**Product**
An FPV (first-person view) multirotor drone with 11-inch propellers that carries a cinema camera.

**Who needs it**
Small film crews shoot moving scenes that cranes and cars cannot follow. They fly fast between obstacles, work far from a workshop and cannot lose a day to one broken part.

**Flight**
- Payload: a 4 kg camera, held by 1/4-20 screws.
- Thrust at least 2.5 times the loaded weight.
- Turning propellers stay inside an 850 mm circle.
- At most 4 kg without batteries and camera.
- If the radio link fails, it can find its way home.

**Batteries**
- The crews own pairs of 12-cell lithium packs, 44.4 V, with XT90 plugs.
- A pair weighs 2 kg and measures up to 95 mm wide, 150 mm long and 65 mm high.
- Losing one pack in the air must still allow a controlled landing.

**Cameras**
- The cinema camera tilts up from 0 to 45°, set by hand, and then locks without play.
- It gets 12 V at up to 5 A from a D-tap socket.
- The pilot has a separate camera, 21 mm wide with M2 side threads. It tilts up from level to at least 35°.

**Use and repair**
- Outdoors in dry weather, 0 to 40 °C.
- A motor, speed controller or arm can be changed on location with hand tools and a soldering iron, without opening the main electronics.

**Volume**
50 aircraft a year.

**Maker**
A small aircraft and equipment firm with printing, turning, sheet-metal, milling, routing and moulding equipment. Its regular suppliers cast, forge, extrude, stamp, wind springs and assemble circuit boards.

**Design reasoning**

**What the propellers must lift**

I allow 3.2 kg for the aircraft. With 2 kg of packs and 4 kg of camera it weighs 9.2 kg, or 90 N, so the brief asks for 226 N of thrust.

A 450 rpm/V motor gives 0.021 N m per ampere, so 45 A in its phases gives 0.95 N m. I estimate 43 N from one 11-inch propeller at that torque. I allow 5% more for cold air.

**Eight propellers inside 850 mm**

- Four single propellers save about 0.9 kg, but give 172 N for 81 N of weight: 2.1 times, too little.
- Eight in a flat ring need 1,010 mm even with their tips touching.
- Six in a ring need 858 mm with 10 mm between tips.

So I put two motors back to back on each of four arms. The lower propeller works in the upper one's wash, and I estimate 69 N for a pair, not 86 N. Four pairs give 276 N.

The motors stand 242 mm from the centre, which makes the swept circle 763 mm. The arms lie at 40.5° to the cross axis instead of 45°. This widens the gap between the front propellers from 63 to 89 mm, for the lens, and still leaves 35 mm fore and aft.

**One pack for each layer of motors**

One pack feeds the four upper motors and the other the four lower ones. Each layer turns two propellers each way, so it is a complete four-rotor aircraft. If the packs fed left and right instead, losing one would roll it over.

On one layer each motor must lift 23.5 N, with the aircraft at 3.6 kg. That takes 0.95 × 23.5/43 = 0.52 N m, against a lasting rating of 0.55 N m.

Each speed controller (ESC) limits its supply to 28 A. A pack then gives at most about 114 A through an XT90 that bears 90 A continuously and 120 A for seconds. I left out a main fuse, because it would cut four motors in flight. But a short would then burn on, and the other layer is there to land the aircraft: each pack needs a fuse at its socket that carries 114 A for seconds and opens on a short. It must sit outside the bay, where the crew can replace it after a failed ESC has blown it; its rating, the place of its holder and the way of the leads out to it are to be worked out, and it adds weight. The regulator board takes both packs through diodes, so either keeps the flight controller alive.

**Arms clamped between two plates**

The arms are 10 mm G10, a woven glass-epoxy laminate, held between a 4 mm deck and a 3 mm main plate. Each has three M4 screws and two 4 mm dowels.

With 73 N at the motors, the section through the outer bolt hole sees 73 × 164 / (16 × 10²/6) = 45 MPa. The laminate bears about 340 MPa in bending, so even double that stress at the hole's edge is safe in a single pull. Fatigue under repeated pulls of 90 MPa is still to be worked out.

Stiffness is the weak side. Over a mean width of 14.5 mm the tip rises about 5 mm, and with 0.4 kg at the tip the arm rings near 30 Hz. Carbon plate of 50 GPa would bend under 2 mm and save weight. I chose G10 because it bears full thrust and neither conducts nor screens the antennas. Before release it must be shown that the flight controller stays stable on such arms. If not, the same outlines can be cut in carbon, with a new controller tune.

**Screws that two motors would hide**

Back-to-back motors cover each other's base screws. Each motor is therefore first screwed to its own 3 mm plate. Four M3 bolts then clamp both plates to the arm from above. They stand 26.9 mm from the axis, so their 5.5 mm heads just pass the 48 mm bell, by 0.2 mm. They thread into nuts pressed into the lower plate, and nothing has to be held from below.

**Packs below, camera above, electronics between**

Packs and camera both on top would raise the centre of mass. I hang the packs in a cage, about 100 mm below the arms, to offset part of the camera's weight.

The cage's posts leave 115 mm of width, and the strap slots leave 104 mm. Between the rubber pad and the roof's screw heads there is 70 mm of height. Seen from above, the lower blades pass the cage's roof by about 7 mm. The cage floor runs out into four feet, 181 mm from the centre.

The battery straps run under this floor. On bare feet, with only their 1 mm sleeves, the straps would rub on the ground and wear, and a pack could then slide out in flight. A landing at three times the weight puts about 71 N on each foot. The legs then bend about 6 mm, and the floor between the posts gives up to 6 mm more. With 2.5 mm of strap that makes 14.5 mm. So each foot has a 15 mm rubber pad, glued on and held by the sleeve shrunk round both, and the floor stands 16 mm up.

A 35 mm high bay between the main and bottom plates holds the boards. Air enters at the nose and leaves through slots in the tail wall.

**A tilt that must not slip**

At full thrust the camera presses with 4 × 276/9.2 = 120 N. At the middle of its slot, 44 mm from the hinge, that is 5.3 N m. Two clamped M3 hinge screws hold at most about 3 N m by friction, so a plain friction hinge loses.

Instead, two struts prop the plate, and their feet are clamped in slots in two milled rails. The slot ends are the stops at 0 and 45°, and ticks show the angle. At 45° the struts still lean 29° from upright, so a hand can lower the plate.

Just above level is the worst place: each foot pushes about 290 N along its slot. An M3 screw at 1 N m clamps with about 1.7 kN, which holds some 330 N at a friction of 0.2. That is too little, as the slot lets the camera stand farther forward: at its far end, 69 mm from the hinge, each foot pushes 290 × 69/44 = 455 N. So the clamp screws are M4, which at 2.3 N m hold 2.3/(0.2 × 0.004) × 0.2 = 575 N. Their nylon patches use up part of that torque, though, and may take at most 0.48 N m before the hold drops below 455 N. Their slots leave about 3 mm of rail above and below, and the lower strip lies on the deck, which takes the feet's downward push. The four pivots clamp too. They run on brass sleeves that stop 0.3 mm short of the floors of their seats, so the screws pull the faces together and take out the play.

**Seeing and finding home**

The pilot's camera sits between two printed cheeks. A second screw on each side runs in an arc and stops the tilt at 0 and 40°. The GPS and compass stand on a tail mast, over 120 mm above the main plate and away from the heavy currents. The two control antennas stand at the waist, one on each side.

**Processes for 50 a year**

- Plates and arms are routed from sheet, so they stay flat. Pressed nuts give metal threads where a screw ends in a plate.
- Rails, struts and camera plate are milled from aluminium 6061-T6; their inner corners carry cutter radii.
- Posts, standoffs and washers are turned.
- Covers, cheeks and brackets are printed in PA12 powder, which needs no mould and allows vents and hollows. One ESC housing half serves all eight places.
- Motors, propellers, ESCs, radios, cameras and connectors are bought.

**Leads**

Each ESC has a red and a black 12 AWG lead and a twisted signal pair. The packs feed the power boards through 10 AWG, tied to the bottom plate. A separate converter under the nose, rated 12 V and 5 A, feeds only the D-tap socket.

**Assembly and repair**

Arms and deck go on the main plate first, then the tail, motors and ESCs. The power boards get their leads while loose. The boards are then stacked on the open bottom plate, which closes the bay. Housings, cage and camera mount follow, and the propellers come last.

To change an arm, the crew cuts the housing ties and frees the leads at the ESCs. They lift off the tilting plate, which covers some of the rails' screws, take out the arm's three screws, draw the dowels with an M2 screw, once their fit has been eased, and slide the arm out. The bay stays shut.

**Check against the brief**

- 4 kg camera: its 1/4-20 screws fit the plate's 6.6 mm slot. The arms bear full thrust by calculation; their fatigue and the tilt clamps' hold are open.
- Thrust 2.5 times the weight: 2.9 to 3.1 by estimate, depending on the final mass; to be tested.
- 850 mm circle: met, 763 mm.
- 4 kg empty: I allowed 3.2 kg, but with the plates in G10 the pieces add up to about 3.6 kg; to be weighed.
- Pack size and plugs: met, with 104 × 70 mm for 95 × 65 mm, open ends for the length, and XT90 sockets.
- Landing on one pack: not met after a short, which burns on while the packs have no fuses; otherwise to be tested, as the dead propellers add drag.
- Tilt 0 to 45° by hand: met. Lock without play: not shown, as the 575 N against 455 N leaves out the nylon patches. Their torque must be worked out, and if it is too high the feet need teeth on the rails; to be tested under load, just above level.
- 12 V, 5 A: the converter's rating equals the need; whether it holds at 40 °C must be worked out from its derating.
- Pilot's camera: met, 0 to 40° against 35°.
- Finding home: to be tested, with the compass near full motor current.
- Dry weather, 0 to 40 °C: cooling to be tested. Motors and vents are open, so rain is excluded.
- Repair on location: met by the layout for motors and speed controllers. For arms it is missed by estimate: the dowels are 0.024 to 0.032 mm thicker than their holes and take 1 kN or more to draw, while an M2 screw of class 70 yields near 0.9 kN. The fit must be eased, then tested.
- Cost: not costed.

The weak spot I accept is the lower propellers' lost thrust. The 30 Hz arms stay open. So do the battery straps, which can still rub on stony ground and let a pack go: the floor needs a guard under them, which isn't in the model yet. The crew also looks them over before each flight.

**No flight on unfused packs**

The pack fuses are not yet in the model that follows. They hold up its release.

design.py (build123d, millimetres) builds the pieces and their assembly, and ends with product, the parts list, where each made piece names the folder of its shop programs. Its other words: bodies: what moves as one, the first standing still; joins: how the copies of a body hold; joints: a tree, each at 0 in the pose drawn; holds_by: the pair that keeps a setting, or hand, or load; stops: copies that meet at the end of a range; loops: pins that close a linkage; cables: drawn only; order: each copy with the way it comes from, and how far; show: about six seconds of the product at work; along: threaded on before the wire is fixed; in_place: wound, tied or threaded where it sits; yearly: how many are made in a year; spec: the ratings, loads, sizes and flows of such a product; drives: what moves each axis; tools: tool points with their payload; balances: it walks, flies, swims or balances. Part 1 of 3:

FILE: design.py
"""Coaxial eight-rotor camera drone with 11-inch propellers. The nose points to -y."""
import math

from build123d import *


# Layers, from the floor up
SLEEVE_WALL, FOOT_PAD_T = 1, 15  # the pads keep the battery straps off the ground
FLOOR_T, POST_H, ROOF_T, SPACER_H = 4, 74, 4, 12
PLATE_T, BAY_H, ARM_T, DECK_T = 3, 35, 10, 4
FLOOR_Z = SLEEVE_WALL + FOOT_PAD_T
POST_Z = FLOOR_Z + FLOOR_T
ROOF_Z = POST_Z + POST_H
SPACER_Z = ROOF_Z + ROOF_T
BOTTOM_Z = SPACER_Z + SPACER_H
BAY_Z = BOTTOM_Z + PLATE_T
MAIN_Z = BAY_Z + BAY_H
MAIN_TOP = MAIN_Z + PLATE_T
ARM_MID = MAIN_TOP + ARM_T / 2
DECK_Z = MAIN_TOP + ARM_T
DECK_TOP = DECK_Z + DECK_T
TAIL_TOP = MAIN_TOP + PLATE_T

# Holes
CLEAR = {2: 2.4, 2.5: 2.9, 3: 3.4, 4: 4.5}
PITCH = {3: 0.5, 4: 0.7}
SINK = {3: 6.72, 4: 8.96}  # ISO 10642 heads
PRESS_NUT, PRESS_NUT_SHANK = {3: (4.25, 5.6, 1.5), 4: (6.4, 8.7, 2)}, 1.5  # KF2 broaching nuts for laminate: hole, body, height
LEAD_IN = 0.3
INSERT_L, GLUE_GAP = 4, 0.2
INSERT_HOLE_L = INSERT_L + 3

# Arms: r runs out from the centre, v across, toward the nose or the tail
ARM_ANGLE, MOTOR_R = 40.5, 242
INNER_BOLT_R, OUTER_BOLT_R = 45, 78
FRONT_DOWELS, REAR_DOWELS = [(55, -8.5), (70, 8.5)], [(51, -8.5), (65, 8.5)]
DOWEL_D, DOWEL_L, DOWEL_PRESS, DOWEL_SLIP = 4, 15, 3.98, 4.1
DOWEL_SEAT, DOWEL_THREAD = 2, (2, 6)  # each pin stops in a blind seat, and a screw in its end draws it out to free the arm
ROOT_HALF, NECK, WRIST = 12.5, (86, 8.5), (176, 6)
PAD_BOLT, PAD_EDGE = (25, 10), 4.5
PAD_END, PAD_HALF = PAD_BOLT[0] + PAD_EDGE, PAD_BOLT[1] + PAD_EDGE
MOTOR_PATTERN, MOTOR_PLATE_BORE = 19, 10  # motor base: 4 x M3 on 19 x 19
CONE_D, CONE_TOP_D, CONE_H, CONE_BORE, CONE_SEAT = 12, 9, 4.5, 7.3, 1

# Body
STANDOFF_X, STANDOFF_YS, STANDOFF_D, STANDOFF_THREAD = 22, (56, 114), 5, 12.5
SMA_AT, SMA_D, SMA_HOLE = (37, -66), 6.35, 6.5  # SMA bulkhead, 1/4-36
VIDEO_Y, CRADLE_PATTERN, VIDEO_PATTERN = -78.5, 35, 25.5
VIDEO_SIZE, CRADLE_H, CRADLE_FLOOR = (30.5, 32.5, 14.5), 22, 2
DTAP_Y, DTAP_H, DTAP_MOUTH, DTAP_REAR, DTAP_PIN_X = -80, 14, -15, 14.5, 3.8
VENT_X, VENT_Y, VENT_SIZE = 13.5, (-78.5, 83), (21, 4.5)
HOLDER_X, HOLDER_LIP, DIPOLE_AT, STEM_D = 43, 2, (67, 7), 6
HOLDER_OUTLINE = [(38.5, -4, 3), (62, -4, 2), (62, 17, 2), (53, 17, 1), (53, 2.5, 1), (47, 4, 3), (38.5, 4, 3)]
DIPOLE_SLANT = {1: 24, -1: 34}
TAIL_SCREW_Y, BUZZER_SCREW = 87, (17, 170)
WALL_T, WALL_SLEEVE_D, WALL_BORE = 1.6, 8, 5.4
AIR_OUTLETS, BUZZER_LEAD_X = (86, 8, 5, 15), -15  # middle, pitch, count, height
TAIL_TIE_Y, WINDOW_TIE_Y, TAIL_RIB_HALF, SMALL_TIE_W = 82, 131, 1.5, 2.5
LEAD_TIE_Y = 64
XT_ZS, XT_SCREW_X, XT_BODY, TAIL_WALL_Y = (122, 138), 15, (21, 11), 119  # XT90 panel sockets
RECEIVER_Y, RECEIVER_SIZE, TAPE_T = 64, (18, 25, 4), 1.5
CONVERTER_Y, CONVERTER_SIZE, CONVERTER_SCREW_X, CONVERTER_THREAD = -93, (45, 20, 11), 16, 6  # in the open air under the nose

# Boards
STACK, POWER_SIZE, POWER_T, BOARD_T, BOARD_HOLE = 30.5, 56, 2.6, 1.6, 3.2
BOARD_RADIUS, VOLTS_FULL = 3, 50.4
MOTOR_AMPS, SUPPLY_AMPS = 45, 28  # at full thrust: in the phases, and from the pack
LONG_SPACER, SHORT_SPACER, THIN_SPACER, SPACER_D, GROMMET_LIP = 7, 3, 2, 6, 1.5
SEPARATOR_H, SEPARATOR_WEB = 4, 1
LOWER_BOARD_Z = BAY_Z + LONG_SPACER
UPPER_BOARD_Z = LOWER_BOARD_Z + POWER_T + SEPARATOR_H
LOCK_NUT = (3, 5.5, 2.4, 1.6)  # ISO 10511 M3: thread, flats, hexagon, collar
STACK_NUT_Z = UPPER_BOARD_Z + POWER_T + THIN_SPACER
GROMMET_Z = STACK_NUT_Z + sum(LOCK_NUT[2:])
CONTROLLER_Z, CONTROLLER_SIZE, GROMMET_HOLE = GROMMET_Z + GROMMET_LIP, 42, 4
SIDE_PAD, END_PAD, BATTERY_PAD = (24, 13), (19, 24), (5.5, 18.5)
TAP_XS, TAP_Y = (7, 2.6), -25  # plus and minus of the two fused taps
BATTERY_HOLE, ESC_HOLE = 5, 2.8
REGULATOR_Y, REGULATOR_SIZE, REGULATOR_HOLES = -60, (34, 46), (26, 38)
REGULATOR_IN_Y, REGULATOR_PLUG = 20, (11, 11)
ESC_PLUG_Y, REAR_PLUG_X, FRONT_PLUG_X = -5, 5.2, 5
REGULATOR_Z = BAY_Z + SHORT_SPACER

# Leads, over their insulation
BATTERY_WIRE, POWER_WIRE, PHASE_WIRE, TAP_WIRE, THIN_WIRE, CORE, COAX = 5, 4.2, 2.8, 1.6, 1.2, 0.8, 1.5  # 10, 12, 16, 20, 26 and 28 AWG

# Battery cage
POST_AT, POST_D, POST_THREAD = (61.5, 55), 8, 11
SPACER_AT = (35, 36)
FOOT_R, FOOT_W, FOOT_SLEEVE_L, SHRINK = 181, 22, 37, 0.97
BATTERY_PAD_SIZE = (100, 144, 1.5)
STRAP_SLOT_AT, STRAP_SLOT = (54, 36), (28, 4)

# Tilt mount: s runs along the plate from its hinge
HINGE_Y, HINGE_Z, TILT, TILT_RANGE, TICKS = 38, 182, 15, (0, 45), (10, 20, 30, 40, 45)
RAIL_IN, RAIL_W, RAIL_H, RAIL_FRONT, RAIL_SCREW_Y, KNUCKLE_R = 20.5, 9, 10, -43, 27, 3.5
RAIL_NOTCH, RAIL_WASHER = (10, 2), (9, 4.3, 0.8)  # width and depth; ISO 7089 M4
RAIL_OUT, RAIL_X = RAIL_IN + RAIL_W, RAIL_IN + RAIL_W / 2
SLIDER_Z, SLIDER_SLOT = DECK_TOP + RAIL_H / 2, 4.1
TABLE_L, TABLE_T, TABLE_NOTCH = 80, 8, 14
TABLE_TOP = KNUCKLE_R + 1  # over the hinge: the camera's base clears knuckles and struts
TABLE_SLOT, CAMERA_SLOT = (16, 51.5, 7.5), (16, 72.5, 6.6)  # from, to, width; 6.6 takes 1/4-20 camera screws
TABLE_BORE, TABLE_KEYHOLE = (14, 64.5, 12.5), (RAIL_X, 68, 5)
STRUT_S, STRUT_L, STRUT_T, STRUT_W = 22, 31.5, 7, 7
SCREW_THREAD, CLAMP_WASHER = 10, (9, 4.3, 0.8)  # ISO 7089 M4
# Each pivot runs on a flanged sleeve whose tip enters a close seat and stops short of its floor,
# so that the screw, at 0.8 N m, clamps the two pieces face to face
PIVOT_HOLE, PIVOT_SEAT, SLEEVE_D, SLEEVE_BORE, SLEEVE_CHAMFER, SLEEVE_FLANGE = 4.5, 1.8, 4.46, 3.1, 0.2, (7, 0.8)
SLEEVE_L = SLEEVE_FLANGE[1] + RAIL_W + PIVOT_SEAT - 0.3

# Pilot camera
CAMERA_Y, CAMERA_Z, CAMERA_TILT, CAMERA_RANGE, CAMERA_HALF, CHEEK_T = -121, 125, 25, (0, 40), 10.5, 3.5
CAMERA_STOP_R, CAMERA_HOLE, CAMERA_WASHER = 5.5, 2.4, (5, 2.2, 0.3)  # a second screw runs in an arc and ends the tilt
CHEEK_ROWS = [(0, -123), (9, -134), (14, -134), (24, -128), (BAY_H, -117)]  # height, tip
CHEEK_POCKET = [(2.8, 7.5, 2.7), (-8.8, -4, 2.7), (-4, -8.5, 2.7), (2.8, -8.5, 2.7)]  # for the screw heads, from the pivot
CHEEK_INLET, CHEEK_TIE_SLOT = ((-98, 18), (17, 22)), ((-81, 27), (6, 2.5))  # middle (y, height) and size

# Motor, from its base up
BELL_D, BELL_Z, BELL_TOP, RIM_H, BOSS_TOP = 48, 9.5, 30, 2, 33.5
STATOR_D, STATOR_Z, STATOR_H, COILS = 41, 10.5, 14, 18
MAGNETS, AIR_GAP, FLUX_RING_BORE, TUBE_D, BEARING_ZS = 24, 0.3, 45, 16, (4, 21)
SHAFT_D, SHAFT_TOP, SPOKES, LEAD_SLEEVE, BELL_LIP = 5, 52.5, 6, 50, (39, 1.5)
MOTOR_Z = ARM_T / 2 + PLATE_T

# Propeller: radius, leading edge (y, z), trailing edge (y, z), thickness
PROP_R, HUB_D, HUB_H, PROP_WASHER = 139.7, 22, 9, (14.5, 1.5)
PROP_WASHER_BORE, PROP_WASHER_CHAMFER = 5.2, 0.7
BLADE = [(7, (6.5, 1.5), (-6.5, -1.5), 5.5), (15, (8.5, 3), (-7.5, -3.5), 4.8), (24, (12, 5.5), (-11.5, -6.5), 4),
         (33, (14, 7), (-15.5, -9), 3.4), (43, (14.5, 7.5), (-17, -9), 3), (60, (13.5, 7), (-16, -6.5), 2.7),
         (80, (12.5, 6), (-14, -4.5), 2.4), (100, (11, 5.5), (-12, -2.5), 2), (118, (9, 4.5), (-9.5, -1), 1.6),
         (131, (6, 3.5), (-6, 0.5), 1.2), (PROP_R, (3, 2.5), (-3, 1), 0.8)]
CORNERS = {"front left": (-1, -1), "front right": (1, -1), "rear right": (1, 1), "rear left": (-1, 1)}
BLADE_ANGLE = {"front left": (2, -12), "front right": (-64, -60), "rear right": (177, -70), "rear left": (57, 61)}  # upper, lower

# ESC and its housing, along the arm and from the arm's middle
HOUSING_R, HOUSING_HALF, HOUSING_H, HOUSING_WALL, SEAM = (100, 164), 17, 18.5, 1.5, 0.4
HUMP_R, HUMP_HALF, HUMP_H, HUMP_BLEND = (107, 123), 13.5, 27.5, 1.5
HUMP_VENT = ((6, 21.2), (6.5, 1.8))  # middle (v, height) and size
RECESS_Y, RECESS_H = 14.5, 14
SIDE_SLOTS, SIDE_HOLES, TOP_SLOTS = (130, 4.2, 10), (129, 5.2, 10), (141, 5.2, 5)  # middle, pitch, count
SIDE_HOLE_Z, TOP_SLOT_V, HUMP_SLOT_VS = 11, 7.5, (3.2, 9.2)
TIE_RS, TIE_W, TIE_T = (105.5, 155), 3.6, 1
ESC_R, ESC_W, ESC_POWER_V, ESC_PHASE_V = (103, 160), 25, 9, 7
ESC_Z = ARM_T / 2 + TAPE_T

# GPS
MAST_Y, MAST_D, MAST_FOOT_H, MAST_SOCKET, FOOT_SCREW_Y = 165, 4, 37, 20, 154
GPS_Z, GPS_SIZE, GPS_H, GPS_LID_T, GPS_PATTERN, PATCH, GPS_SOCKET = 277, 40, 20, 2, 29, 25, 10
GPS_CABLE_D, GPS_CABLE_AT, MAST_TIE_Z = 4, (2.5, 7), 261
GPS_PLUG_SLOT = (10, 5)  # in the case's floor, passes the lead's six-way JST SH plug
MAST_Z = TAIL_TOP + MAST_FOOT_H - MAST_SOCKET
MAST_L = GPS_Z + GPS_SOCKET - MAST_Z

# Video antennas
WHIP_SLEEVE, WHIP_STRAIGHT, WHIP_BEND_R, WHIP_BEND, WHIP_END, WHIP_HEAD, WHIP_SPLAY = 69, 77, 110, 36, 42, 20, 13

# Plate outlines: the right half from nose to tail, as corners (x, y, radius)
NOSE = [(26.3, -121, 4.5), (28.5, -73, 5), (44, -73, 7), (44, -56.5, 2.5)]
TAIL = [(29.5, 56, 10), (26, TAIL_WALL_Y, 4.5)]
LOBE = [(60.3, 62.6, 7), (71.3, 49.7, 7)]
FRONT_LOBE = [(x, -y, r) for x, y, r in LOBE]
MAIN_OUTLINE = [(0, -108, 42), *NOSE, (53, -56.5, 3), *FRONT_LOBE, (55, -31, 30), (51.5, 0, 120), (55, 31, 30), *LOBE[::-1], (52.5, 56, 3), *TAIL]
BOTTOM_OUTLINE = [(11.5, -103, 3), (11.5, -117, 2), *NOSE[:3], (44, 44, 10), *TAIL]
DECK_OUTLINE = [(0, -41.5, 150), (38, -49, 8), (45, -57, 5), (53, -56.3, 4), *FRONT_LOBE, (57.5, -33, 30), (53.5, 0, 130), (56.5, 31, 30),
                *LOBE[::-1], (49, 52.5, 3), (42.5, 54, 4), (37, 49, 6), (0, 41.5, 150)]
TAIL_OUTLINE = [(0, 73, 10), (27, 109, 8), (22, 175, 6)]
TAIL_WINDOW = [(TAIL_RIB_HALF, 124.5, 1.8), (10, 124.5, 3), (13.5, 130, 3), (10.5, 136, 2), (16, 144, 1.8), (5, 139, 1), (TAIL_RIB_HALF, 141.5, 1.8)]  # a mark cut through the plate
ROOF_OUTLINE = [(0, -49.5, 100), (82, -74.5, 12.5), (55, 0, 80), (82, 74.5, 12.5), (0, 49.5, 100)]
FLOOR_END_Y, FLOOR_WAIST_X = 80, 62.5
DECK_WINDOW = [(33, 4, 3), (49.5, 4, 3), (49.5, 21.5, 7), (33, 21.5, 8)]
NOSE_WINDOW = [(6.5, -106, 2), (2.2, -94, 1.8)]

# Openings for leads and air: middle and size
DTAP_WINDOW = ((0, -56), (13, 12))
LEAD_WINDOW, GPS_SLOT = ((41, 13.5), (16, 15)), ((0, 35), (28, 8))
STACK_VENT, TAIL_VENT, CONVERTER_SLOT = 18, ((9, 80), (44, 10)), ((0, -32.5), (22, 8))
ROOF_WINDOW, ROOF_SLOT = (44, 70), ((44, 0), (44, 16))

LOW = (Align.CENTER, Align.CENTER, Align.MIN)
HIGH = (Align.CENTER, Align.CENTER, Align.MAX)
SIDES = (1, -1)
QUARTERS = list(CORNERS.values())


def sin(degrees):
    return math.sin(math.radians(degrees))


def cos(degrees):
    return math.cos(math.radians(degrees))


def on_arm(r, v=0):
    """The plan position of a point on the rear right arm."""
    return r * cos(ARM_ANGLE) - v * sin(ARM_ANGLE), r * sin(ARM_ANGLE) + v * cos(ARM_ANGLE)


def along_arm(x, y):
    """The same the other way round: r and v of a plan position."""
    return x * cos(ARM_ANGLE) + y * sin(ARM_ANGLE), y * cos(ARM_ANGLE) - x * sin(ARM_ANGLE)


def four(x, y, about=(0, 0)):
    return [(about[0] + sx * x, about[1] + sy * y) for sx, sy in QUARTERS]


def two(x, y):
    return [(x, y), (-x, y)]


def row(middle, pitch, count, y=0):
    return [(middle + pitch * (k - (count - 1) / 2), y) for k in range(count)]


def both_halves(half):
    return half + [(-x, y, r) for x, y, r in reversed(half) if x]


def outline(corners):
    """A sketch through corners (x, y, radius), each rounded by its own radius."""
    with BuildSketch(mode=Mode.PRIVATE) as sketch:
        with BuildLine():
            FilletPolyline(*[c[:2] for c in corners], radius=[c[2] for c in corners], close=True)
        make_face()
    face = sketch.face()
    return face if face.normal_at().Z > 0 else -face


def slider_y(tilt):
    """Where the struts' feet stand at that tilt."""
    drop = HINGE_Z + STRUT_S * sin(tilt) - SLIDER_Z
    return HINGE_Y - STRUT_S * cos(tilt) - math.sqrt(STRUT_L**2 - drop**2)


def arm_half(r):
    return NECK[1] + (WRIST[1] - NECK[1]) * (r - NECK[0]) / (WRIST[0] - NECK[0])


# Hole patterns that the plates share
INNER_BOLTS, OUTER_BOLTS = four(*on_arm(INNER_BOLT_R)), four(*on_arm(OUTER_BOLT_R))
RAIL_SCREWS = four(RAIL_X, RAIL_SCREW_Y)
DOWELS = [(sx * on_arm(*p)[0], sy * on_arm(*p)[1]) for sx, sy in QUARTERS for p in (FRONT_DOWELS if sy < 0 else REAR_DOWELS)]
STANDOFFS = [p for y in STANDOFF_YS for p in four(STANDOFF_X, y)]
TAIL_STANDOFFS = two(STANDOFF_X, STANDOFF_YS[1])
HOLDER_SCREWS = two(HOLDER_X, 0)
CRADLE_SCREWS = four(CRADLE_PATTERN / 2, CRADLE_PATTERN / 2, (0, VIDEO_Y))
STACK_SCREWS = four(STACK / 2, STACK / 2)
REGULATOR_SCREWS = four(REGULATOR_HOLES[0] / 2, REGULATOR_HOLES[1] / 2, (0, REGULATOR_Y))
CONVERTER_SCREWS = two(CONVERTER_SCREW_X, CONVERTER_Y)
MOTOR_SCREWS = four(MOTOR_PATTERN / 2, MOTOR_PATTERN / 2)
GPS_SCREWS = four(GPS_PATTERN / 2, GPS_PATTERN / 2)


# ---------------------------------------------------------------- routed plates
def arm(dowels):
    pad, end = MOTOR_R - PAD_END, MOTOR_R + PAD_END
    side = [(NECK[0] - 13, ROOT_HALF, 10), (NECK[0] - 4, NECK[1], 10), (*WRIST, 200), (pad - 14, WRIST[1], 30), (pad + 1, PAD_HALF, 8), (end, PAD_HALF, PAD_EDGE)]
    root = [(15.5, -ROOT_HALF, 2), (7, -5.5, 1), (7, 7.5, 1), (11.2, ROOT_HALF, 2)]  # the roots meet at the centre
    with BuildPart() as part:
        extrude(outline(side + [(r, -v, k) for r, v, k in reversed(side)] + root), ARM_T / 2, both=True)
        with Locations((INNER_BOLT_R, 0), (OUTER_BOLT_R, 0), along_arm(RAIL_X, RAIL_SCREW_Y)):
            Hole(CLEAR[4] / 2)
        with Locations(*dowels):
            Hole(DOWEL_PRESS / 2)
        with Locations(*four(*PAD_BOLT, (MOTOR_R, 0))):
            Hole(CLEAR[3] / 2)
    return part.part


def make_front_arm():
    return arm(FRONT_DOWELS)


def make_rear_arm():
    return arm(REAR_DOWELS)


def motor_plate(corner_hole):
    """The motor stands on z = 0; its screws are sunk in the face that lies on the arm."""
    with BuildPart() as part:
        with BuildSketch():
            RectangleRounded(2 * PAD_END, 2 * PAD_HALF, PAD_EDGE)
        extrude(amount=PLATE_T)
        Hole(MOTOR_PLATE_BORE / 2)
        with Locations(*four(*PAD_BOLT)):
            Hole(corner_hole / 2)
        with Locations(*[(x, y, PLATE_T) for x, y in MOTOR_SCREWS]):
            CounterSinkHole(CLEAR[3] / 2, SINK[3] / 2, counter_sink_angle=90)
    return part.part


def make_motor_plate():
    return motor_plate(CLEAR[3])


def make_lower_motor_plate():
    """Carries the press nuts of the four pad bolts"""
    return motor_plate(PRESS_NUT[3][0])


def make_deck():
    with BuildPart() as part:
        extrude(outline(both_halves(DECK_OUTLINE)), DECK_T)
        for sx, sy in QUARTERS:
            extrude(outline([(sx * x, sy * y, r) for x, y, r in DECK_WINDOW]), DECK_T, mode=Mode.SUBTRACT)
        with Locations(*INNER_BOLTS, *OUTER_BOLTS, *RAIL_SCREWS):
            Hole(CLEAR[4] / 2)
        with Locations(*[(x, y, DECK_T) for x, y in DOWELS]):
            CounterSinkHole(DOWEL_SLIP / 2, DOWEL_SLIP / 2 + LEAD_IN, counter_sink_angle=90)
        with Locations(*HOLDER_SCREWS):
            Hole(CLEAR[3] / 2)
    return part.part


def make_main_plate():
    with BuildPart() as part:
        extrude(outline(both_halves(MAIN_OUTLINE)), PLATE_T)
        extrude(outline(both_halves(NOSE_WINDOW)), PLATE_T, mode=Mode.SUBTRACT)
        with BuildSketch():
            with Locations(*[p for y in VENT_Y for p in two(VENT_X, y)]):
                SlotOverall(*VENT_SIZE, rotation=90)
            with Locations(DTAP_WINDOW[0]):
                RectangleRounded(*DTAP_WINDOW[1], 3)
            with Locations(*four(*LEAD_WINDOW[0])):
                RectangleRounded(*LEAD_WINDOW[1], 4)
            with Locations(GPS_SLOT[0]):
                SlotOverall(*GPS_SLOT[1], rotation=90)
        extrude(amount=PLATE_T, mode=Mode.SUBTRACT)
        with Locations(*INNER_BOLTS, *OUTER_BOLTS, *RAIL_SCREWS):
            Hole(PRESS_NUT[4][0] / 2)
        with Locations(*HOLDER_SCREWS, (0, TAIL_SCREW_Y)):
            Hole(PRESS_NUT[3][0] / 2)
        with Locations(*[(x, y, PLATE_T) for x, y in DOWELS]):
            CounterSinkHole(DOWEL_SLIP / 2, DOWEL_SLIP / 2 + LEAD_IN, DOWEL_SEAT, counter_sink_angle=90)
        with Locations(*STANDOFFS):
            Hole(CLEAR[3] / 2)
        with Locations(*CRADLE_SCREWS):
            Hole(CLEAR[2] / 2)
        with Locations((0, DTAP_Y)):
            Hole(CLEAR[2.5] / 2)
        with Locations(*two(*SMA_AT)):
            Hole(SMA_HOLE / 2)
    return part.part


def make_bottom_plate():
    with BuildPart() as part:
        extrude(outline(both_halves(BOTTOM_OUTLINE)), PLATE_T)
        with BuildSketch():
            RectangleRounded(STACK_VENT, STACK_VENT, 4)
            with Locations(*two(*TAIL_VENT[0])):
                SlotOverall(*TAIL_VENT[1], rotation=90)
            with Locations(CONVERTER_SLOT[0]):
                SlotOverall(*CONVERTER_SLOT[1])
        extrude(amount=PLATE_T, mode=Mode.SUBTRACT)
        with Locations(*STANDOFFS, *STACK_SCREWS, *REGULATOR_SCREWS, *CONVERTER_SCREWS):
            Hole(CLEAR[3] / 2)
        with Locations(*four(*SPACER_AT)):
            Hole(PRESS_NUT[4][0] / 2)
    return part.part


def make_tail_plate():
    with BuildPart() as part:
        extrude(outline(both_halves(TAIL_OUTLINE)), PLATE_T)
        for side in SIDES:
            extrude(outline([(side * x, y, r) for x, y, r in TAIL_WINDOW]), PLATE_T, mode=Mode.SUBTRACT)
        with Locations(*TAIL_STANDOFFS, *two(*BUZZER_SCREW), (0, TAIL_SCREW_Y), (0, FOOT_SCREW_Y), (0, MAST_Y)):
            Hole(CLEAR[3] / 2)
    return part.part


def make_cage_roof():
    with BuildPart() as part:
        extrude(outline(both_halves(ROOF_OUTLINE)), ROOF_T)
        with BuildSketch():
            RectangleRounded(*ROOF_WINDOW, 10)
            with Locations(*two(*ROOF_SLOT[0])):
                SlotOverall(*ROOF_SLOT[1], rotation=90)
        extrude(amount=ROOF_T, mode=Mode.SUBTRACT)
        with Locations(*four(*SPACER_AT)):
            Hole(CLEAR[4] / 2)
        with Locations(*[(x, y, ROOF_T) for x, y in four(*POST_AT)]):
            CounterSinkHole(CLEAR[4] / 2, SINK[4] / 2, counter_sink_angle=90)
    return part.part


def make_cage_floor():
    """Drawn with its underside up, as it is cut."""
    half = FOOT_W / 2
    end = on_arm((FLOOR_END_Y - half * cos(ARM_ANGLE)) / sin(ARM_ANGLE), half)
    waist = on_arm((FLOOR_WAIST_X - half * sin(ARM_ANGLE)) / cos(ARM_ANGLE), -half)
    leg = [(*waist, 70), (*on_arm(FOOT_R, -half), 3), (*on_arm(FOOT_R, half), 3), (*end, 25)]
    with BuildPart() as part:
        extrude(outline(both_halves([(x, -y, r) for x, y, r in reversed(leg)] + leg)), FLOOR_T)
        with BuildSketch():
            with Locations(*four(*STRAP_SLOT_AT)):
                SlotOverall(*STRAP_SLOT, rotation=90)
        extrude(amount=FLOOR_T, mode=Mode.SUBTRACT)
        with Locations(*[(x, y, FLOOR_T) for x, y in four(*POST_AT)]):
            CounterSinkHole(CLEAR[4] / 2, SINK[4] / 2, counter_sink_angle=90)
    return part.part


# ---------------------------------------------------------------- turned pieces
END_CHAMFER = 0.3


def pillar(d, length, thread, depth):
    with BuildPart() as part:
        Cylinder(d / 2, length, align=LOW)
        chamfer(part.edges().filter_by(GeomType.CIRCLE), END_CHAMFER)
        with Locations((0, 0, 0), (0, 0, length)):
            Hole(thread / 2, depth)
    return part.part


def make_cage_post():
    return pillar(POST_D, POST_H, 4, POST_THREAD)


def make_standoff():
    return pillar(STANDOFF_D, BAY_H, 3, STANDOFF_THREAD)


def make_cage_spacer():
    with BuildPart() as part:
        Cylinder(POST_D / 2, SPACER_H, align=LOW)
        chamfer(part.edges().filter_by(GeomType.CIRCLE), END_CHAMFER)
        Hole(CLEAR[4] / 2)
    return part.part


def make_cone_washer():
    with BuildPart() as part:
        with BuildSketch(Plane.XZ):
            Polygon((0, 0), (CONE_D / 2, 0), (CONE_D / 2, CONE_SEAT), (CONE_TOP_D / 2, CONE_H), (0, CONE_H), align=None)
        revolve()
        with Locations((0, 0, CONE_H)):
            CounterBoreHole(CLEAR[4] / 2, CONE_BORE / 2, CONE_H - CONE_SEAT)
    return part.part


def make_pivot_sleeve():
    with BuildPart() as part:
        Cylinder(SLEEVE_D / 2, SLEEVE_L, align=LOW)
        chamfer(part.edges().sort_by(Axis.Z)[-1], SLEEVE_CHAMFER)
        Cylinder(SLEEVE_FLANGE[0] / 2, SLEEVE_FLANGE[1], align=LOW)
        Hole(SLEEVE_BORE / 2)
    return part.part


def make_propeller_washer():
    with BuildPart() as part:
        Cylinder(PROP_WASHER[0] / 2, PROP_WASHER[1], align=LOW)
        chamfer(part.edges().sort_by(Axis.Z)[-1], PROP_WASHER_CHAMFER)
        Hole(PROP_WASHER_BORE / 2)
    return part.part


# ---------------------------------------------------------------- tilt mount
TICK = (3.5, 1, 0.3)  # half length, width, depth
RAIL_PROFILE = [(RAIL_FRONT, 0, 0.5), (HINGE_Y + KNUCKLE_R, 0, 0.5), (HINGE_Y + KNUCKLE_R, HINGE_Z - DECK_TOP + KNUCKLE_R, KNUCKLE_R - 0.1),
                (HINGE_Y - KNUCKLE_R, HINGE_Z - DECK_TOP + KNUCKLE_R, KNUCKLE_R - 0.1), (HINGE_Y - KNUCKLE_R, RAIL_H, 2.2), (RAIL_FRONT, RAIL_H, 1)]


def make_rail():
    """Stands on z = 0. The ticks mark 10, 20, 30, 40 and 45 degrees; the slot's ends are the stops."""
    ends = [slider_y(t) for t in TILT_RANGE]
    with BuildPart() as part:
        extrude(Plane.YZ * outline(RAIL_PROFILE), RAIL_W / 2, both=True)
        with BuildSketch(Plane.YZ):
            with Locations((sum(ends) / 2, SLIDER_Z - DECK_TOP)):
                SlotCenterToCenter(ends[1] - ends[0], SLIDER_SLOT)
            with Locations((HINGE_Y, HINGE_Z - DECK_TOP)):
                Circle(PIVOT_HOLE / 2)
        extrude(amount=RAIL_W, both=True, mode=Mode.SUBTRACT)
        with Locations((0, RAIL_SCREW_Y, RAIL_H), (0, -RAIL_SCREW_Y, RAIL_H)):
            Box(RAIL_W, *RAIL_NOTCH, align=HIGH, mode=Mode.SUBTRACT)
            Hole(CLEAR[4] / 2)
        with BuildSketch(Plane.XY.offset(RAIL_H)):
            with Locations(*[(0, slider_y(t)) for t in TICKS]):
                SlotCenterToCenter(2 * TICK[0], TICK[1])
        extrude(amount=-TICK[2], mode=Mode.SUBTRACT)
    return part.part


TABLE_MID = TABLE_TOP - TABLE_T / 2
TABLE_OUTLINE = [(RAIL_OUT, -TABLE_L, 1), (RAIL_OUT, -TABLE_NOTCH, 1), (RAIL_IN, -TABLE_NOTCH, 2.2), (RAIL_IN, TABLE_TOP, 0.5)]


def make_payload_plate():
    """The hinge is the x axis; the plate reaches to -y. Its tongue and the outer walls of its slots lie flush with the rails."""
    with BuildPart() as part:
        extrude(Pos(0, 0, TABLE_MID) * outline(both_halves(TABLE_OUTLINE)), TABLE_T / 2, both=True)
        with BuildSketch():
            with Locations((0, -sum(CAMERA_SLOT[:2]) / 2)):
                RectangleRounded(CAMERA_SLOT[2], CAMERA_SLOT[1] - CAMERA_SLOT[0], 2.5)
            with Locations(*two(RAIL_IN - TABLE_SLOT[2] / 2, -sum(TABLE_SLOT[:2]) / 2)):
                RectangleRounded(TABLE_SLOT[2], TABLE_SLOT[1] - TABLE_SLOT[0], 2.2)
        extrude(amount=TABLE_T, both=True, mode=Mode.SUBTRACT)
        for x, s, d in (TABLE_BORE, TABLE_KEYHOLE):
            with Locations(*two(x, -s)):
                Hole(d / 2)
        for side in SIDES:
            with Locations(Plane((side * RAIL_IN, 0, 0), z_dir=(side, 0, 0))):  # hinge screws, M3
                CounterBoreHole(3 / 2, PIVOT_HOLE / 2, PIVOT_SEAT, SCREW_THREAD)
            with Locations(Plane((side * RAIL_OUT, -STRUT_S, 0), z_dir=(side, 0, 0))):  # strut pivots
                Hole(PIVOT_HOLE / 2, RAIL_W + 1)
            with Locations(Plane((side * TABLE_KEYHOLE[0], -TABLE_L, TABLE_MID), z_dir=(0, -1, 0))):  # M3 for a lens support
                Hole(3 / 2, TABLE_L - TABLE_KEYHOLE[1])
    return part.part


def make_strut():
    """The upper eye is the origin, tapped M3, and has the seat of its sleeve; the lower one is tapped M4 for the clamp screw."""
    with BuildPart() as part:
        with BuildSketch():
            with Locations((STRUT_L / 2, 0)):
                SlotCenterToCenter(STRUT_L, STRUT_W)
        extrude(amount=STRUT_T / 2, both=True)
        with Locations((0, 0)):
            Hole(3 / 2)
        with Locations((STRUT_L, 0)):
            Hole(4 / 2)
        with Locations((0, 0, STRUT_T / 2)):
            Hole(PIVOT_HOLE / 2, PIVOT_SEAT)
    return part.part


# ---------------------------------------------------------------- printed pieces
def make_esc_housing():
    """One half; the other is the same piece turned about the arm."""
    (r0, r1), (h0, h1), wall, gap = HOUSING_R, HUMP_R, HOUSING_WALL, ARM_T / 2 + 0.15
    top, bottom = Plane.XY.offset(HOUSING_H - 3), Plane(origin=(0, 0, 3 - HOUSING_H), x_dir=(1, 0, 0), z_dir=(0, 0, -1))
    with BuildPart() as part:
        with BuildSketch(Plane.YZ.offset(r0)):
            RectangleRounded(2 * HOUSING_HALF, 2 * HOUSING_H, 3)
        extrude(amount=r1 - r0)
        with BuildSketch():
            Polygon((r1 - 6, HOUSING_HALF + 0.5), (r1 + 0.5, HOUSING_HALF - 4.5), (r1 + 0.5, HOUSING_HALF + 0.5), align=None)
        extrude(amount=HUMP_H, both=True, mode=Mode.SUBTRACT)
        with BuildPart() as hump:
            with Locations(((h0 + h1) / 2, 0)):
                Box(h1 - h0, 2 * HUMP_HALF, 2 * HUMP_H)
            fillet(hump.edges(), 4.5)
        fillet([e for e in part.edges() if abs(abs(e.center().Z) - HOUSING_H) < 0.01 and h0 - 1 < e.center().X < h1 + 1], HUMP_BLEND)
        split(bisect_by=Plane.XZ.offset(-SEAM / 2), keep=Keep.BOTTOM)
        with BuildSketch(Plane.XZ.offset(-RECESS_Y)):
            with Locations(((r0 + r1) / 2 + 2.5, 0)):
                RectangleRounded(r1 - r0, RECESS_H, 1)
        extrude(amount=-5, mode=Mode.SUBTRACT)
        # rooms for the arm, the ESCs and their capacitors
        with BuildSketch():
            Polygon((r0, 0), (r1, 0), (r1, arm_half(r1) + 0.1), (r0, arm_half(r0) + 0.1), align=None)
        extrude(amount=gap + 1, both=True, mode=Mode.SUBTRACT)
        for half, low, end in ((HOUSING_HALF - wall, 8.5, r1 - 6), (ESC_W / 2 + 0.5, gap, r1 - 3), (10, gap, r1)):
            with BuildSketch(Plane.YZ.offset(r0)):
                with GridLocations(0, HOUSING_H - wall + low, 1, 2):
                    RectangleRounded(2 * half, HOUSING_H - wall - low, 1)
            extrude(amount=end - r0, mode=Mode.SUBTRACT)
        for side in SIDES:
            with BuildPart(mode=Mode.SUBTRACT) as room:
                with Locations(((h0 + h1) / 2, 0, side * (HUMP_H - wall + 9) / 2)):
                    Box(h1 - h0 - 2 * wall, 2 * (HUMP_HALF - wall), HUMP_H - wall - 9)
                fillet(room.edges(), 3)
        # vents in the side, and slots for the ties
        with BuildSketch(Plane.XZ.offset(-2)):
            with Locations(*row(*SIDE_SLOTS)):
                SlotOverall(8.5, 2, rotation=90)
            with Locations(*row(*SIDE_HOLES, SIDE_HOLE_Z), *row(*SIDE_HOLES, -SIDE_HOLE_Z)):
                Circle(1.5)
            with Locations(*[(r, side * (ARM_T + TIE_T) / 2) for r in TIE_RS for side in SIDES]):
                Rectangle(TIE_W + 0.6, TIE_T + 0.6)
        extrude(amount=-HOUSING_HALF, mode=Mode.SUBTRACT)
        # vents above and below
        for face, side in zip((top, bottom), SIDES):
            with BuildSketch(face):
                with Locations(*row(*TOP_SLOTS, side * TOP_SLOT_V)):
                    RectangleRounded(2.4, 10, 0.8)
                with Locations(*[((h0 + h1) / 2, side * v) for v in HUMP_SLOT_VS]):
                    RectangleRounded(5.5, 2.6, 0.8)
            extrude(amount=HUMP_H, mode=Mode.SUBTRACT)
        # vents in the humps' outer faces
        with BuildSketch(Plane.YZ.offset(h1)):
            with Locations(*[(HUMP_VENT[0][0], side * HUMP_VENT[0][1]) for side in SIDES]):
                RectangleRounded(*HUMP_VENT[1], 0.6)
        extrude(amount=2 * wall, both=True, mode=Mode.SUBTRACT)
    return part.part


def make_right_cheek():
    """Camera cheek and side wall in one; it slides over two standoffs and stands on z = 0."""
    front, rear = (STANDOFF_X, -STANDOFF_YS[1]), (STANDOFF_X, -STANDOFF_YS[0])
    ear_x, ear_y = SMA_AT
    with BuildPart() as part:
        for z, tip in CHEEK_ROWS:
            with BuildSketch(Plane.XY.offset(z)):
                Polygon((CAMERA_HALF, -110), (CAMERA_HALF, tip), (CAMERA_HALF + 2.5, tip), (24, -118.5), (26.2, -115), (26.2, -110), align=None)
        loft(ruled=True)
        with BuildSketch():
            with BuildLine():
                FilletPolyline((25.3, -112), (27.3, ear_y - 6.1), (ear_x + 6.1, ear_y - 6.1), (ear_x + 6.1, ear_y + 6.1), (27, ear_y + 6.1), radius=6)
            trace(line_width=WALL_T)
        extrude(amount=BAY_H)
        with BuildSketch():
            with Locations(rear):
                Circle(WALL_SLEEVE_D / 2)
            SlotArc(Edge.make_line((28, ear_y + 6.1), rear), 2.5)
        extrude(amount=12)
        with Locations(front, rear):
            Hole(WALL_BORE / 2)
        with BuildSketch(Plane.YZ.offset(STANDOFF_X)):
            with Locations(CHEEK_INLET[0]):
                RectangleRounded(*CHEEK_INLET[1], 2)
            with Locations(CHEEK_TIE_SLOT[0]):
                SlotOverall(*CHEEK_TIE_SLOT[1])
        extrude(amount=7, mode=Mode.SUBTRACT)
        pivot = Plane((CAMERA_HALF + CHEEK_T, CAMERA_Y, CAMERA_Z - BAY_Z), x_dir=(0, 1, 0), z_dir=(1, 0, 0))
        extrude(pivot * outline(CHEEK_POCKET), 15, mode=Mode.SUBTRACT)
        play = math.degrees((CAMERA_HOLE - 2) / 2 / CAMERA_STOP_R)
        with BuildSketch(pivot):
            Circle(CAMERA_HOLE / 2)
            with BuildLine(mode=Mode.PRIVATE) as swing:
                CenterArc((0, 0), CAMERA_STOP_R, -90 - CAMERA_RANGE[1] + play, CAMERA_RANGE[1] - 2 * play)
            SlotArc(swing.edge(), CAMERA_HOLE)
        extrude(amount=-CHEEK_T, mode=Mode.SUBTRACT)
    return part.part


def make_left_cheek():
    with BuildPart() as part:
        add(mirror(make_right_cheek(), Plane.YZ, mode=Mode.PRIVATE))
    return part.part


def make_tail_wall():
    """Closes the rear of the bay and carries the battery sockets"""
    near = STANDOFF_YS[0]
    with BuildPart() as part:
        with BuildSketch():
            with BuildLine():
                FilletPolyline((28.3, near + 2), (25, TAIL_WALL_Y - WALL_T / 2), (-25, TAIL_WALL_Y - WALL_T / 2), (-28.3, near + 2), radius=3.5)
            trace(line_width=WALL_T)
            with Locations(*two(STANDOFF_X, near), *TAIL_STANDOFFS):
                Circle(WALL_SLEEVE_D / 2)
            for side in SIDES:
                SlotArc(Edge.make_line((side * 28, near + 2.5), (side * STANDOFF_X, near)), 2.5)
            with Locations((0, TAIL_WALL_Y - 3.5)):
                Rectangle(2 * STANDOFF_X, 7)
        extrude(amount=BAY_H)
        with Locations(*two(STANDOFF_X, near), *TAIL_STANDOFFS):
            Hole(WALL_BORE / 2)
        back = Plane.XZ.offset(-TAIL_WALL_Y)
        with BuildSketch(back):
            with Locations(*[(0, z - BAY_Z) for z in XT_ZS]):
                RectangleRounded(XT_BODY[0] + 0.6, XT_BODY[1] + 0.6, 1.5)
            with Locations(*[p for z in XT_ZS for p in two(XT_SCREW_X, z - BAY_Z)]):
                Circle(4 / 2)
            with Locations((BUZZER_LEAD_X, BAY_H)):
                RectangleRounded(4, 6, 1)
        extrude(amount=7, mode=Mode.SUBTRACT)
        with BuildSketch(Plane.YZ):
            with Locations(*row(*AIR_OUTLETS)):
                SlotOverall(18, 4, rotation=90)
            with Locations((TAIL_TIE_Y, BAY_H)):
                RectangleRounded(4, 3.2, 0.5)
        extrude(amount=30, both=True, mode=Mode.SUBTRACT)
    return part.part


def make_antenna_holder():
    """Fills the gap between main plate and deck, and takes the dipole's stem. A lip on the deck's edge keeps it from turning."""
    with BuildPart() as part:
        extrude(outline(HOLDER_OUTLINE), ARM_T / 2 + HOLDER_LIP, both=True)
        for side in SIDES:
            with BuildSketch(Plane.XY.offset(side * ARM_T / 2)):
                add(outline(both_halves(DECK_OUTLINE)))
                offset(amount=0.3)
            extrude(amount=side * HOLDER_LIP, mode=Mode.SUBTRACT)
        with Locations((HOLDER_X, 0)):
            Hole(CLEAR[3] / 2)
        with Locations(Plane((*DIPOLE_AT, 0), z_dir=(1, 0, 0))):
            Hole(STEM_D / 2 + GLUE_GAP, 15)
    return part.part


def make_video_cradle():
    """Hangs under the nose by four posts"""
    with BuildPart() as part:
        with BuildSketch():
            RectangleRounded(CRADLE_PATTERN + 6.5, CRADLE_PATTERN + 6.5, 3.2)
            RectangleRounded(17, 22, 3, mode=Mode.SUBTRACT)
        extrude(amount=CRADLE_FLOOR)
        with GridLocations(CRADLE_PATTERN, CRADLE_PATTERN, 2, 2):
            Cylinder(3.1, CRADLE_H, align=LOW)
        with Locations(*[(x, y - VIDEO_Y, CRADLE_H) for x, y in CRADLE_SCREWS]):
            Hole(3 / 2, INSERT_HOLE_L)
        with GridLocations(VIDEO_PATTERN, VIDEO_PATTERN, 2, 2):
            Hole(CLEAR[2] / 2)
    return part.part


def make_board_separator():
    """Insulates the two power boards, whose solder sides face each other"""
    with BuildPart() as part:
        with BuildSketch(Plane.XY.offset(SEPARATOR_H / 2)):
            RectangleRounded(POWER_SIZE, POWER_SIZE, BOARD_RADIUS)
        extrude(amount=SEPARATOR_WEB / 2, both=True)
        with Locations(*STACK_SCREWS):
            Cylinder(SPACER_D / 2 + 0.5, SEPARATOR_H, align=LOW)
            Hole(CLEAR[3] / 2)
    return part.part


BRACKET_H, BRACKET_RELIEF, BUZZER_AT, BUZZER_D, BUZZER_H, BUZZER_LIP = 6.5, (26, 2), (-8.5, -1), 9, 4.2, 0.8


def make_buzzer_bracket():
    """Lies flat under the end of the tail plate, above the way of the battery plugs"""
    with BuildPart() as part:
        with BuildSketch():
            with Locations((0, BUZZER_AT[1])):
                RectangleRounded(2 * BUZZER_SCREW[0] + 8, 12, 3.5)
        extrude(amount=BRACKET_H)
        with Locations((0, 0, BRACKET_H)):
            Box(BRACKET_RELIEF[0], 20, BRACKET_RELIEF[1], align=HIGH, mode=Mode.SUBTRACT)
        with Locations(*two(BUZZER_SCREW[0], 0)):
            Hole(4 / 2)
        with Locations((*BUZZER_AT, BRACKET_H)):
            CounterBoreHole(6 / 2, BUZZER_D / 2 + GLUE_GAP, BRACKET_H - BUZZER_LIP)
    return part.part


MAST_FLANGE = 2.5


def make_mast_foot():
    with BuildPart() as part:
        Cone(8, 3.5, MAST_FOOT_H, align=LOW)
        with BuildSketch():
            SlotArc(Edge.make_line((0, 0), (0, FOOT_SCREW_Y - MAST_Y)), 9)
        extrude(amount=MAST_FLANGE)
        with Locations((0, FOOT_SCREW_Y - MAST_Y)):
            Hole(CLEAR[3] / 2)
        with Locations((0, 0, MAST_FOOT_H)):
            Hole(MAST_D / 2 + GLUE_GAP, MAST_SOCKET)
        Hole(4 / 2, INSERT_HOLE_L)
    return part.part


def make_gps_case():
    with BuildPart() as part:
        with BuildSketch():
            RectangleRounded(GPS_SIZE, GPS_SIZE, 4.5)
        extrude(amount=GPS_H)
        chamfer(part.edges().group_by(Axis.Z)[0], 0.6)
        with BuildSketch(Plane.XY.offset(2)):
            RectangleRounded(GPS_SIZE - 2 * WALL_T, GPS_SIZE - 2 * WALL_T, 3)
        extrude(amount=GPS_H, mode=Mode.SUBTRACT)
        with BuildSketch(Plane.XY.offset(2)):
            with GridLocations(GPS_PATTERN + 1.5, GPS_PATTERN + 1.5, 2, 2):
                RectangleRounded(8.5, 8.5, 3)
        extrude(amount=GPS_H - 2 - BOARD_T)
        Cylinder(4.2, GPS_SOCKET + 2, align=LOW)
        Hole(MAST_D / 2 + GLUE_GAP, GPS_SOCKET)
        with BuildSketch():
            with Locations(GPS_CABLE_AT):
                SlotOverall(*GPS_PLUG_SLOT)
        extrude(amount=GPS_H, mode=Mode.SUBTRACT)
        with Locations(*[(x, y, GPS_H - BOARD_T) for x, y in GPS_SCREWS]):
            Hole(3.5 / 2, INSERT_L + 2.5)
    return part.part


def make_gps_lid():
    with BuildPart() as part:
        with BuildSketch():
            RectangleRounded(GPS_SIZE, GPS_SIZE, 4.5)
            RectangleRounded(PATCH + 0.8, PATCH + 0.8, 3.4, mode=Mode.SUBTRACT)
        extrude(amount=GPS_LID_T)
        chamfer(part.faces().sort_by(Axis.Z)[-1].outer_wire().edges(), 0.5)
        with Locations(*GPS_SCREWS):
            Hole(CLEAR[2.5] / 2)
    return part.part


# ---------------------------------------------------------------- pads and boards
def sheet(width, length, thickness, radius, holes=(), d=BOARD_HOLE):
    with BuildPart() as part:
        with BuildSketch():
            RectangleRounded(width, length, radius)
            if holes:
                with Locations(*holes):
                    Circle(d / 2, mode=Mode.SUBTRACT)
        extrude(amount=thickness)
    return part.part


ESC_PAD_SIZE = (TIE_RS[1] - TIE_RS[0] - 6, 12)


def make_battery_pad():
    return sheet(*BATTERY_PAD_SIZE, 1)


def make_foot_pad():
    return sheet(FOOT_SLEEVE_L, FOOT_W, FOOT_PAD_T, 1)


def make_esc_pad():
    return sheet(*ESC_PAD_SIZE, TAPE_T, 1)


def make_receiver_pad():
    return sheet(*RECEIVER_SIZE[:2], TAPE_T, 1)


def make_power_board():
    """With the plated holes of the battery and ESC leads"""
    with BuildPart() as part:
        add(sheet(POWER_SIZE, POWER_SIZE, POWER_T, BOARD_RADIUS, STACK_SCREWS))
        with Locations(*two(*BATTERY_PAD)):
            Hole(BATTERY_HOLE / 2)
        with Locations(*four(*SIDE_PAD), *four(*END_PAD)):
            Hole(ESC_HOLE / 2)
    return part.part


def make_regulator_board():
    return sheet(*REGULATOR_SIZE, BOARD_T, BOARD_RADIUS, four(REGULATOR_HOLES[0] / 2, REGULATOR_HOLES[1] / 2))


def make_flight_controller():
    return sheet(CONTROLLER_SIZE, CONTROLLER_SIZE, BOARD_T, BOARD_RADIUS, STACK_SCREWS, GROMMET_HOLE)


# ---------------------------------------------------------------- the bought motor, part by part
def ring(outer, bore, height, z=0):
    with BuildPart() as part:
        with Locations((0, 0, z)):
            Cylinder(outer / 2, height, align=LOW)
        Hole(bore / 2)
    return part.part


BASE_H = 6

def make_motor_base():
    """Base, bearing tube and the sleeve of the three leads, which points to -x."""
    with BuildPart() as part:
        with BuildSketch():
            Circle(11)
            with PolarLocations(0, 2, 45, 180):
                SlotCenterToCenter(MOTOR_PATTERN * math.sqrt(2), 8)
        extrude(amount=BASE_H)
        Cylinder(TUBE_D / 2, BEARING_ZS[1] + 4, align=LOW)
        for x, z in ((-9, 3), (-28, 3), (-38, 0.5), (-LEAD_SLEEVE, 0)):
            with BuildSketch(Plane.YZ.offset(x)):
                with Locations((0, z)):
                    SlotOverall(11.5, 5.4)
        loft(ruled=True)
        Hole(11 / 2)
        for z in (0, BEARING_ZS[1] + 8):
            with Locations((0, 0, z)):
                Hole(13 / 2, 8)
        with Locations(*MOTOR_SCREWS):
            Hole(3 / 2)
    return part.part


TOOTH_W, YOKE_D, SHOE_T = 1.8, 23, 1


def make_motor_stator():
    with BuildPart() as part:
        with BuildSketch(Plane.XY.offset(STATOR_Z)):
            Circle(STATOR_D / 2)
            Circle(STATOR_D / 2 - SHOE_T, mode=Mode.SUBTRACT)
            with PolarLocations(STATOR_D / 2, COILS, 180 / COILS):
                Rectangle(4, 1.4, mode=Mode.SUBTRACT)
            with PolarLocations((STATOR_D + YOKE_D) / 4 - 0.5, COILS):
                Rectangle((STATOR_D - YOKE_D) / 2, TOOTH_W)
            Circle(YOKE_D / 2)
            Circle(TUBE_D / 2, mode=Mode.SUBTRACT)
        extrude(amount=STATOR_H)
    return part.part


def make_motor_winding():
    """One coil on each tooth, and the ring of wire that links them."""
    inner, outer, mid = YOKE_D / 2 + 0.3, STATOR_D / 2 - SHOE_T - 0.4, STATOR_Z + STATOR_H / 2
    with BuildPart(mode=Mode.PRIVATE) as coil:
        for r, width in ((inner, 3.8), (outer, 5.4)):
            with BuildSketch(Plane.YZ.offset(r)):
                with Locations((0, mid)):
                    SlotOverall(STATOR_H + width - 0.6, width, rotation=90)
        loft()
        with Locations((0, 0, mid)):
            Box(STATOR_D, TOOTH_W, STATOR_H, mode=Mode.SUBTRACT)
    with BuildPart() as part:
        add(ring(2 * inner + 1.5, 2 * inner - 3, 1, STATOR_Z - 1.1))
        with PolarLocations(0, COILS):
            add(coil.part)
    return part.part


def make_motor_bearing():
    """695ZZ, 5 x 13 x 4"""
    with BuildPart() as part:
        add(ring(13, SHAFT_D + 0.04, 4))
        for z in (0, 3.7):
            add(ring(11, 7.6, 0.3, z), mode=Mode.SUBTRACT)
    return part.part


def make_motor_can():
    rim_z = BELL_TOP - RIM_H
    with BuildPart() as part:
        add(ring(BELL_D, FLUX_RING_BORE, rim_z - BELL_Z, BELL_Z))
        add(ring(BELL_D, *BELL_LIP, rim_z - BELL_LIP[1]))
    return part.part


def make_motor_magnets():
    with BuildPart() as part:
        add(ring(FLUX_RING_BORE, STATOR_D + 2 * AIR_GAP, STATOR_H, STATOR_Z))
        with Locations((0, 0, STATOR_Z)):
            with PolarLocations(STATOR_D / 2, MAGNETS):
                Box(3, 1, STATOR_H, align=LOW, mode=Mode.SUBTRACT)
    return part.part


def make_motor_cap():
    rim_z, fork = BELL_TOP - RIM_H, BELL_D / 2 - 6
    with BuildPart() as part:
        with BuildSketch(Plane.XY.offset(rim_z)):
            Circle(BELL_D / 2)
            Circle(BELL_D / 2 - 1.2, mode=Mode.SUBTRACT)
            with PolarLocations(0, SPOKES):
                Polygon((0, -0.9), (fork, -0.9), (fork + 5, -3.6), (fork + 5.2, -2.2), (fork + 1.5, 0), (fork + 5.2, 2.2), (fork + 5, 3.6), (fork, 0.9), (0, 0.9), align=None)
        extrude(amount=RIM_H)
        with BuildSketch(Plane.XZ):
            Polygon((0, BEARING_ZS[1] + 4.1), (3.6, BEARING_ZS[1] + 4.1), (3.6, rim_z - 1), (9, rim_z - 1), (9, BELL_TOP), (7.5, BOSS_TOP), (0, BOSS_TOP), align=None)
        revolve()
        Hole(SHAFT_D / 2)
    return part.part


def make_motor_shaft():
    """With the flanged screw in its foot that retains the bell; the upper end is M5."""
    with BuildPart() as part:
        with Locations((0, 0, 1.9)):
            Cylinder(SHAFT_D / 2, SHAFT_TOP - 1.9, align=LOW)
            Cylinder(7.2 / 2, 2, align=LOW)
        chamfer(part.edges().sort_by(Axis.Z)[-1], 0.5)
        with Locations((0, 0, SHAFT_TOP)):
            Hole(1, 2)
    return part.part


# ---------------------------------------------------------------- other bought units
def blade_section(r, lead, trail, thickness):
    """A cambered aerofoil across the blade at that radius."""
    nose, tail = Vector(r, *lead), Vector(r, *trail)
    up = Vector(1, 0, 0).cross(nose - tail).normalized()
    camber = 0 if r < HUB_D else 0.3 * thickness
    stations = [(0.02, 0.4), (0.1, 0.8), (0.3, 1), (0.55, 0.85), (0.8, 0.48), (1, 0.12)]
    top, bottom = ([nose + (tail - nose) * u + up * (4 * camber * u * (1 - u) + side * t * thickness / 2) for u, t in stations] for side in SIDES)
    points = top[::-1] + [nose] + bottom
    return Face(Wire([Edge.make_spline(points), Edge.make_line(bottom[-1], top[-1])]))


def make_propeller_ccw():
    blade = loft([blade_section(*station) for station in BLADE])
    with BuildPart() as part:
        Cylinder(HUB_D / 2, HUB_H)
        fillet(part.edges().filter_by(GeomType.CIRCLE), 0.6)
        with PolarLocations(0, 3):
            add(blade)
        Hole(5.05 / 2)
    return part.part


def make_propeller_cw():
    return mirror(make_propeller_ccw(), Plane.XZ)


def make_esc():
    """Board, signal socket, two rows of transistors under a heat spreader, and the capacitor lying across"""
    r0, r1 = ESC_R
    with BuildPart() as part:
        with Locations(((r0 + r1) / 2, 0)):
            Box(r1 - r0, ESC_W, BOARD_T, align=LOW)
        with Locations((r0 + 2, 0, BOARD_T)):
            Box(4, 4, 3, align=LOW)
        with Locations((139, 0, BOARD_T)):
            with GridLocations(12, 7, 2, 3):
                Box(10, 6, 2.2, align=LOW)
        with Locations((139, 0, BOARD_T + 2.2)):
            Box(26, 22, 1, align=LOW)
            with GridLocations(0, 4, 1, 6):
                Box(26, 1, 4, align=LOW)
        with Locations((sum(HUMP_R) / 2, 0, BOARD_T)):
            Box(7, 7, 1, align=LOW)
            with Locations(*[(0, side * 9) for side in SIDES]):
                Cylinder(0.5, 7, align=LOW)
            with Locations((0, 0, 11)):
                Cylinder(6, 20, rotation=(90, 0, 0))
    return part.part


def make_pilot_camera():
    """The pivot is the x axis; the lens looks to -y."""
    with BuildPart() as part:
        with BuildSketch(Plane.XZ.offset(-14)):
            RectangleRounded(2 * CAMERA_HALF, 20, 3)
        extrude(amount=18)
        with BuildSketch(Plane.XZ.offset(4)):
            Circle(8.5)
        extrude(amount=4)
        with BuildSketch(Plane.XZ.offset(8)) as hood:
            Rectangle(19.5, 19.5)
            chamfer(hood.vertices(), 5)
            fillet(hood.vertices(), 4)
        extrude(amount=5)
        with BuildSketch(Plane.XZ.offset(13)):
            Circle(7.8)
            Circle(6.6, mode=Mode.SUBTRACT)
            Circle(5.6)
        extrude(amount=-1.5, mode=Mode.SUBTRACT)
        with Locations((0, -6, 0)):
            Sphere(6.8)
        for side in SIDES:
            with Locations(*[Plane((side * CAMERA_HALF, 0, z), z_dir=(side, 0, 0)) for z in (0, -CAMERA_STOP_R)]):
                Hole(2 / 2, 5.5)
    return part.part


def make_video_transmitter():
    with BuildPart() as part:
        add(sheet(*VIDEO_SIZE, 3))
        with Locations((0, 0, VIDEO_SIZE[2])):
            with GridLocations(4, 0, 6, 1):
                Box(2, 24, 2, mode=Mode.SUBTRACT)
        with GridLocations(VIDEO_PATTERN, VIDEO_PATTERN, 2, 2):
            Hole(2 / 2, 5)
    return part.part


def make_camera_converter():
    """Its finned case bears on z = 0."""
    with BuildPart() as part:
        add(sheet(*CONVERTER_SIZE, 2))
        with Locations((0, 0, CONVERTER_SIZE[2])):
            with GridLocations(4, 0, 10, 1):
                Box(2.5, CONVERTER_SIZE[1], 3.5, align=HIGH, mode=Mode.SUBTRACT)
        with Locations(*two(CONVERTER_SCREW_X, 0)):
            Hole(3 / 2, CONVERTER_THREAD)
    return part.part


def make_receiver():
    with BuildPart() as part:
        add(sheet(*RECEIVER_SIZE[:2], 1.2, 1))
        Box(13, 15, RECEIVER_SIZE[2], align=LOW)
    return part.part


def make_dtap_socket():
    """Its screw is the origin; the mouth looks forward."""
    with BuildPart() as part:
        extrude(outline(both_halves([(9, -16.5, 1), (9, -10.5, 1), (11.2, -8, 1), (11.2, DTAP_REAR, 2)])), DTAP_H)
        chamfer(part.edges().group_by(Axis.Z)[-1], 0.6)
        with Locations((0, 9.5, DTAP_H)):
            with GridLocations(0, 2, 1, 3):
                Box(17, 1, 1, mode=Mode.SUBTRACT)
        with Locations((0, 0, DTAP_H)):
            CounterBoreHole(CLEAR[2.5] / 2, 5 / 2, 3)
        with BuildSketch(Plane.XZ.offset(16.5)):
            with Locations((0, DTAP_H / 2)):
                RectangleRounded(15, 9.5, 1)
        extrude(amount=-1.5, mode=Mode.SUBTRACT)
        with Locations(*[Plane((x, DTAP_MOUTH, DTAP_H / 2), z_dir=(0, -1, 0)) for x, _ in two(DTAP_PIN_X, 0)]):
            Hole(4 / 2, 8)
    return part.part


def make_dtap_contact():
    return ring(4, 3, 8)


def make_battery_socket():
    """XT90 panel socket; the flange bears on z = 0 and the solder cups point to -z. The bevelled end of the mouth is minus."""
    with BuildPart() as part:
        with BuildSketch():
            RectangleRounded(2 * XT_SCREW_X + 8, 14, 3)
        extrude(amount=2.5)
        with BuildSketch(Plane.XY.offset(-14)):
            RectangleRounded(*XT_BODY, 1.5)
        extrude(amount=20)
        with BuildSketch(Plane.XY.offset(-6)) as mouth:
            Rectangle(XT_BODY[0] - 2, XT_BODY[1] - 2)
            chamfer(mouth.vertices().group_by(Axis.X)[0], 2.5)
        extrude(amount=12, mode=Mode.SUBTRACT)
        with Locations(*[(x, 0, -18) for x, _ in two(*BATTERY_PAD)]):
            Cylinder(4.5 / 2, 22, align=LOW)
        with Locations(*two(XT_SCREW_X, 0)):
            Hole(3.2 / 2)
    return part.part


def make_sma_jack():
    """The flange bears on z = 0."""
    with BuildPart() as part:
        with BuildSketch():
            RegularPolygon(4, 6, major_radius=False)
        extrude(amount=-2)
        Cylinder(SMA_D / 2, 11, align=LOW)
        Cylinder(2, 8, align=HIGH)
    return part.part
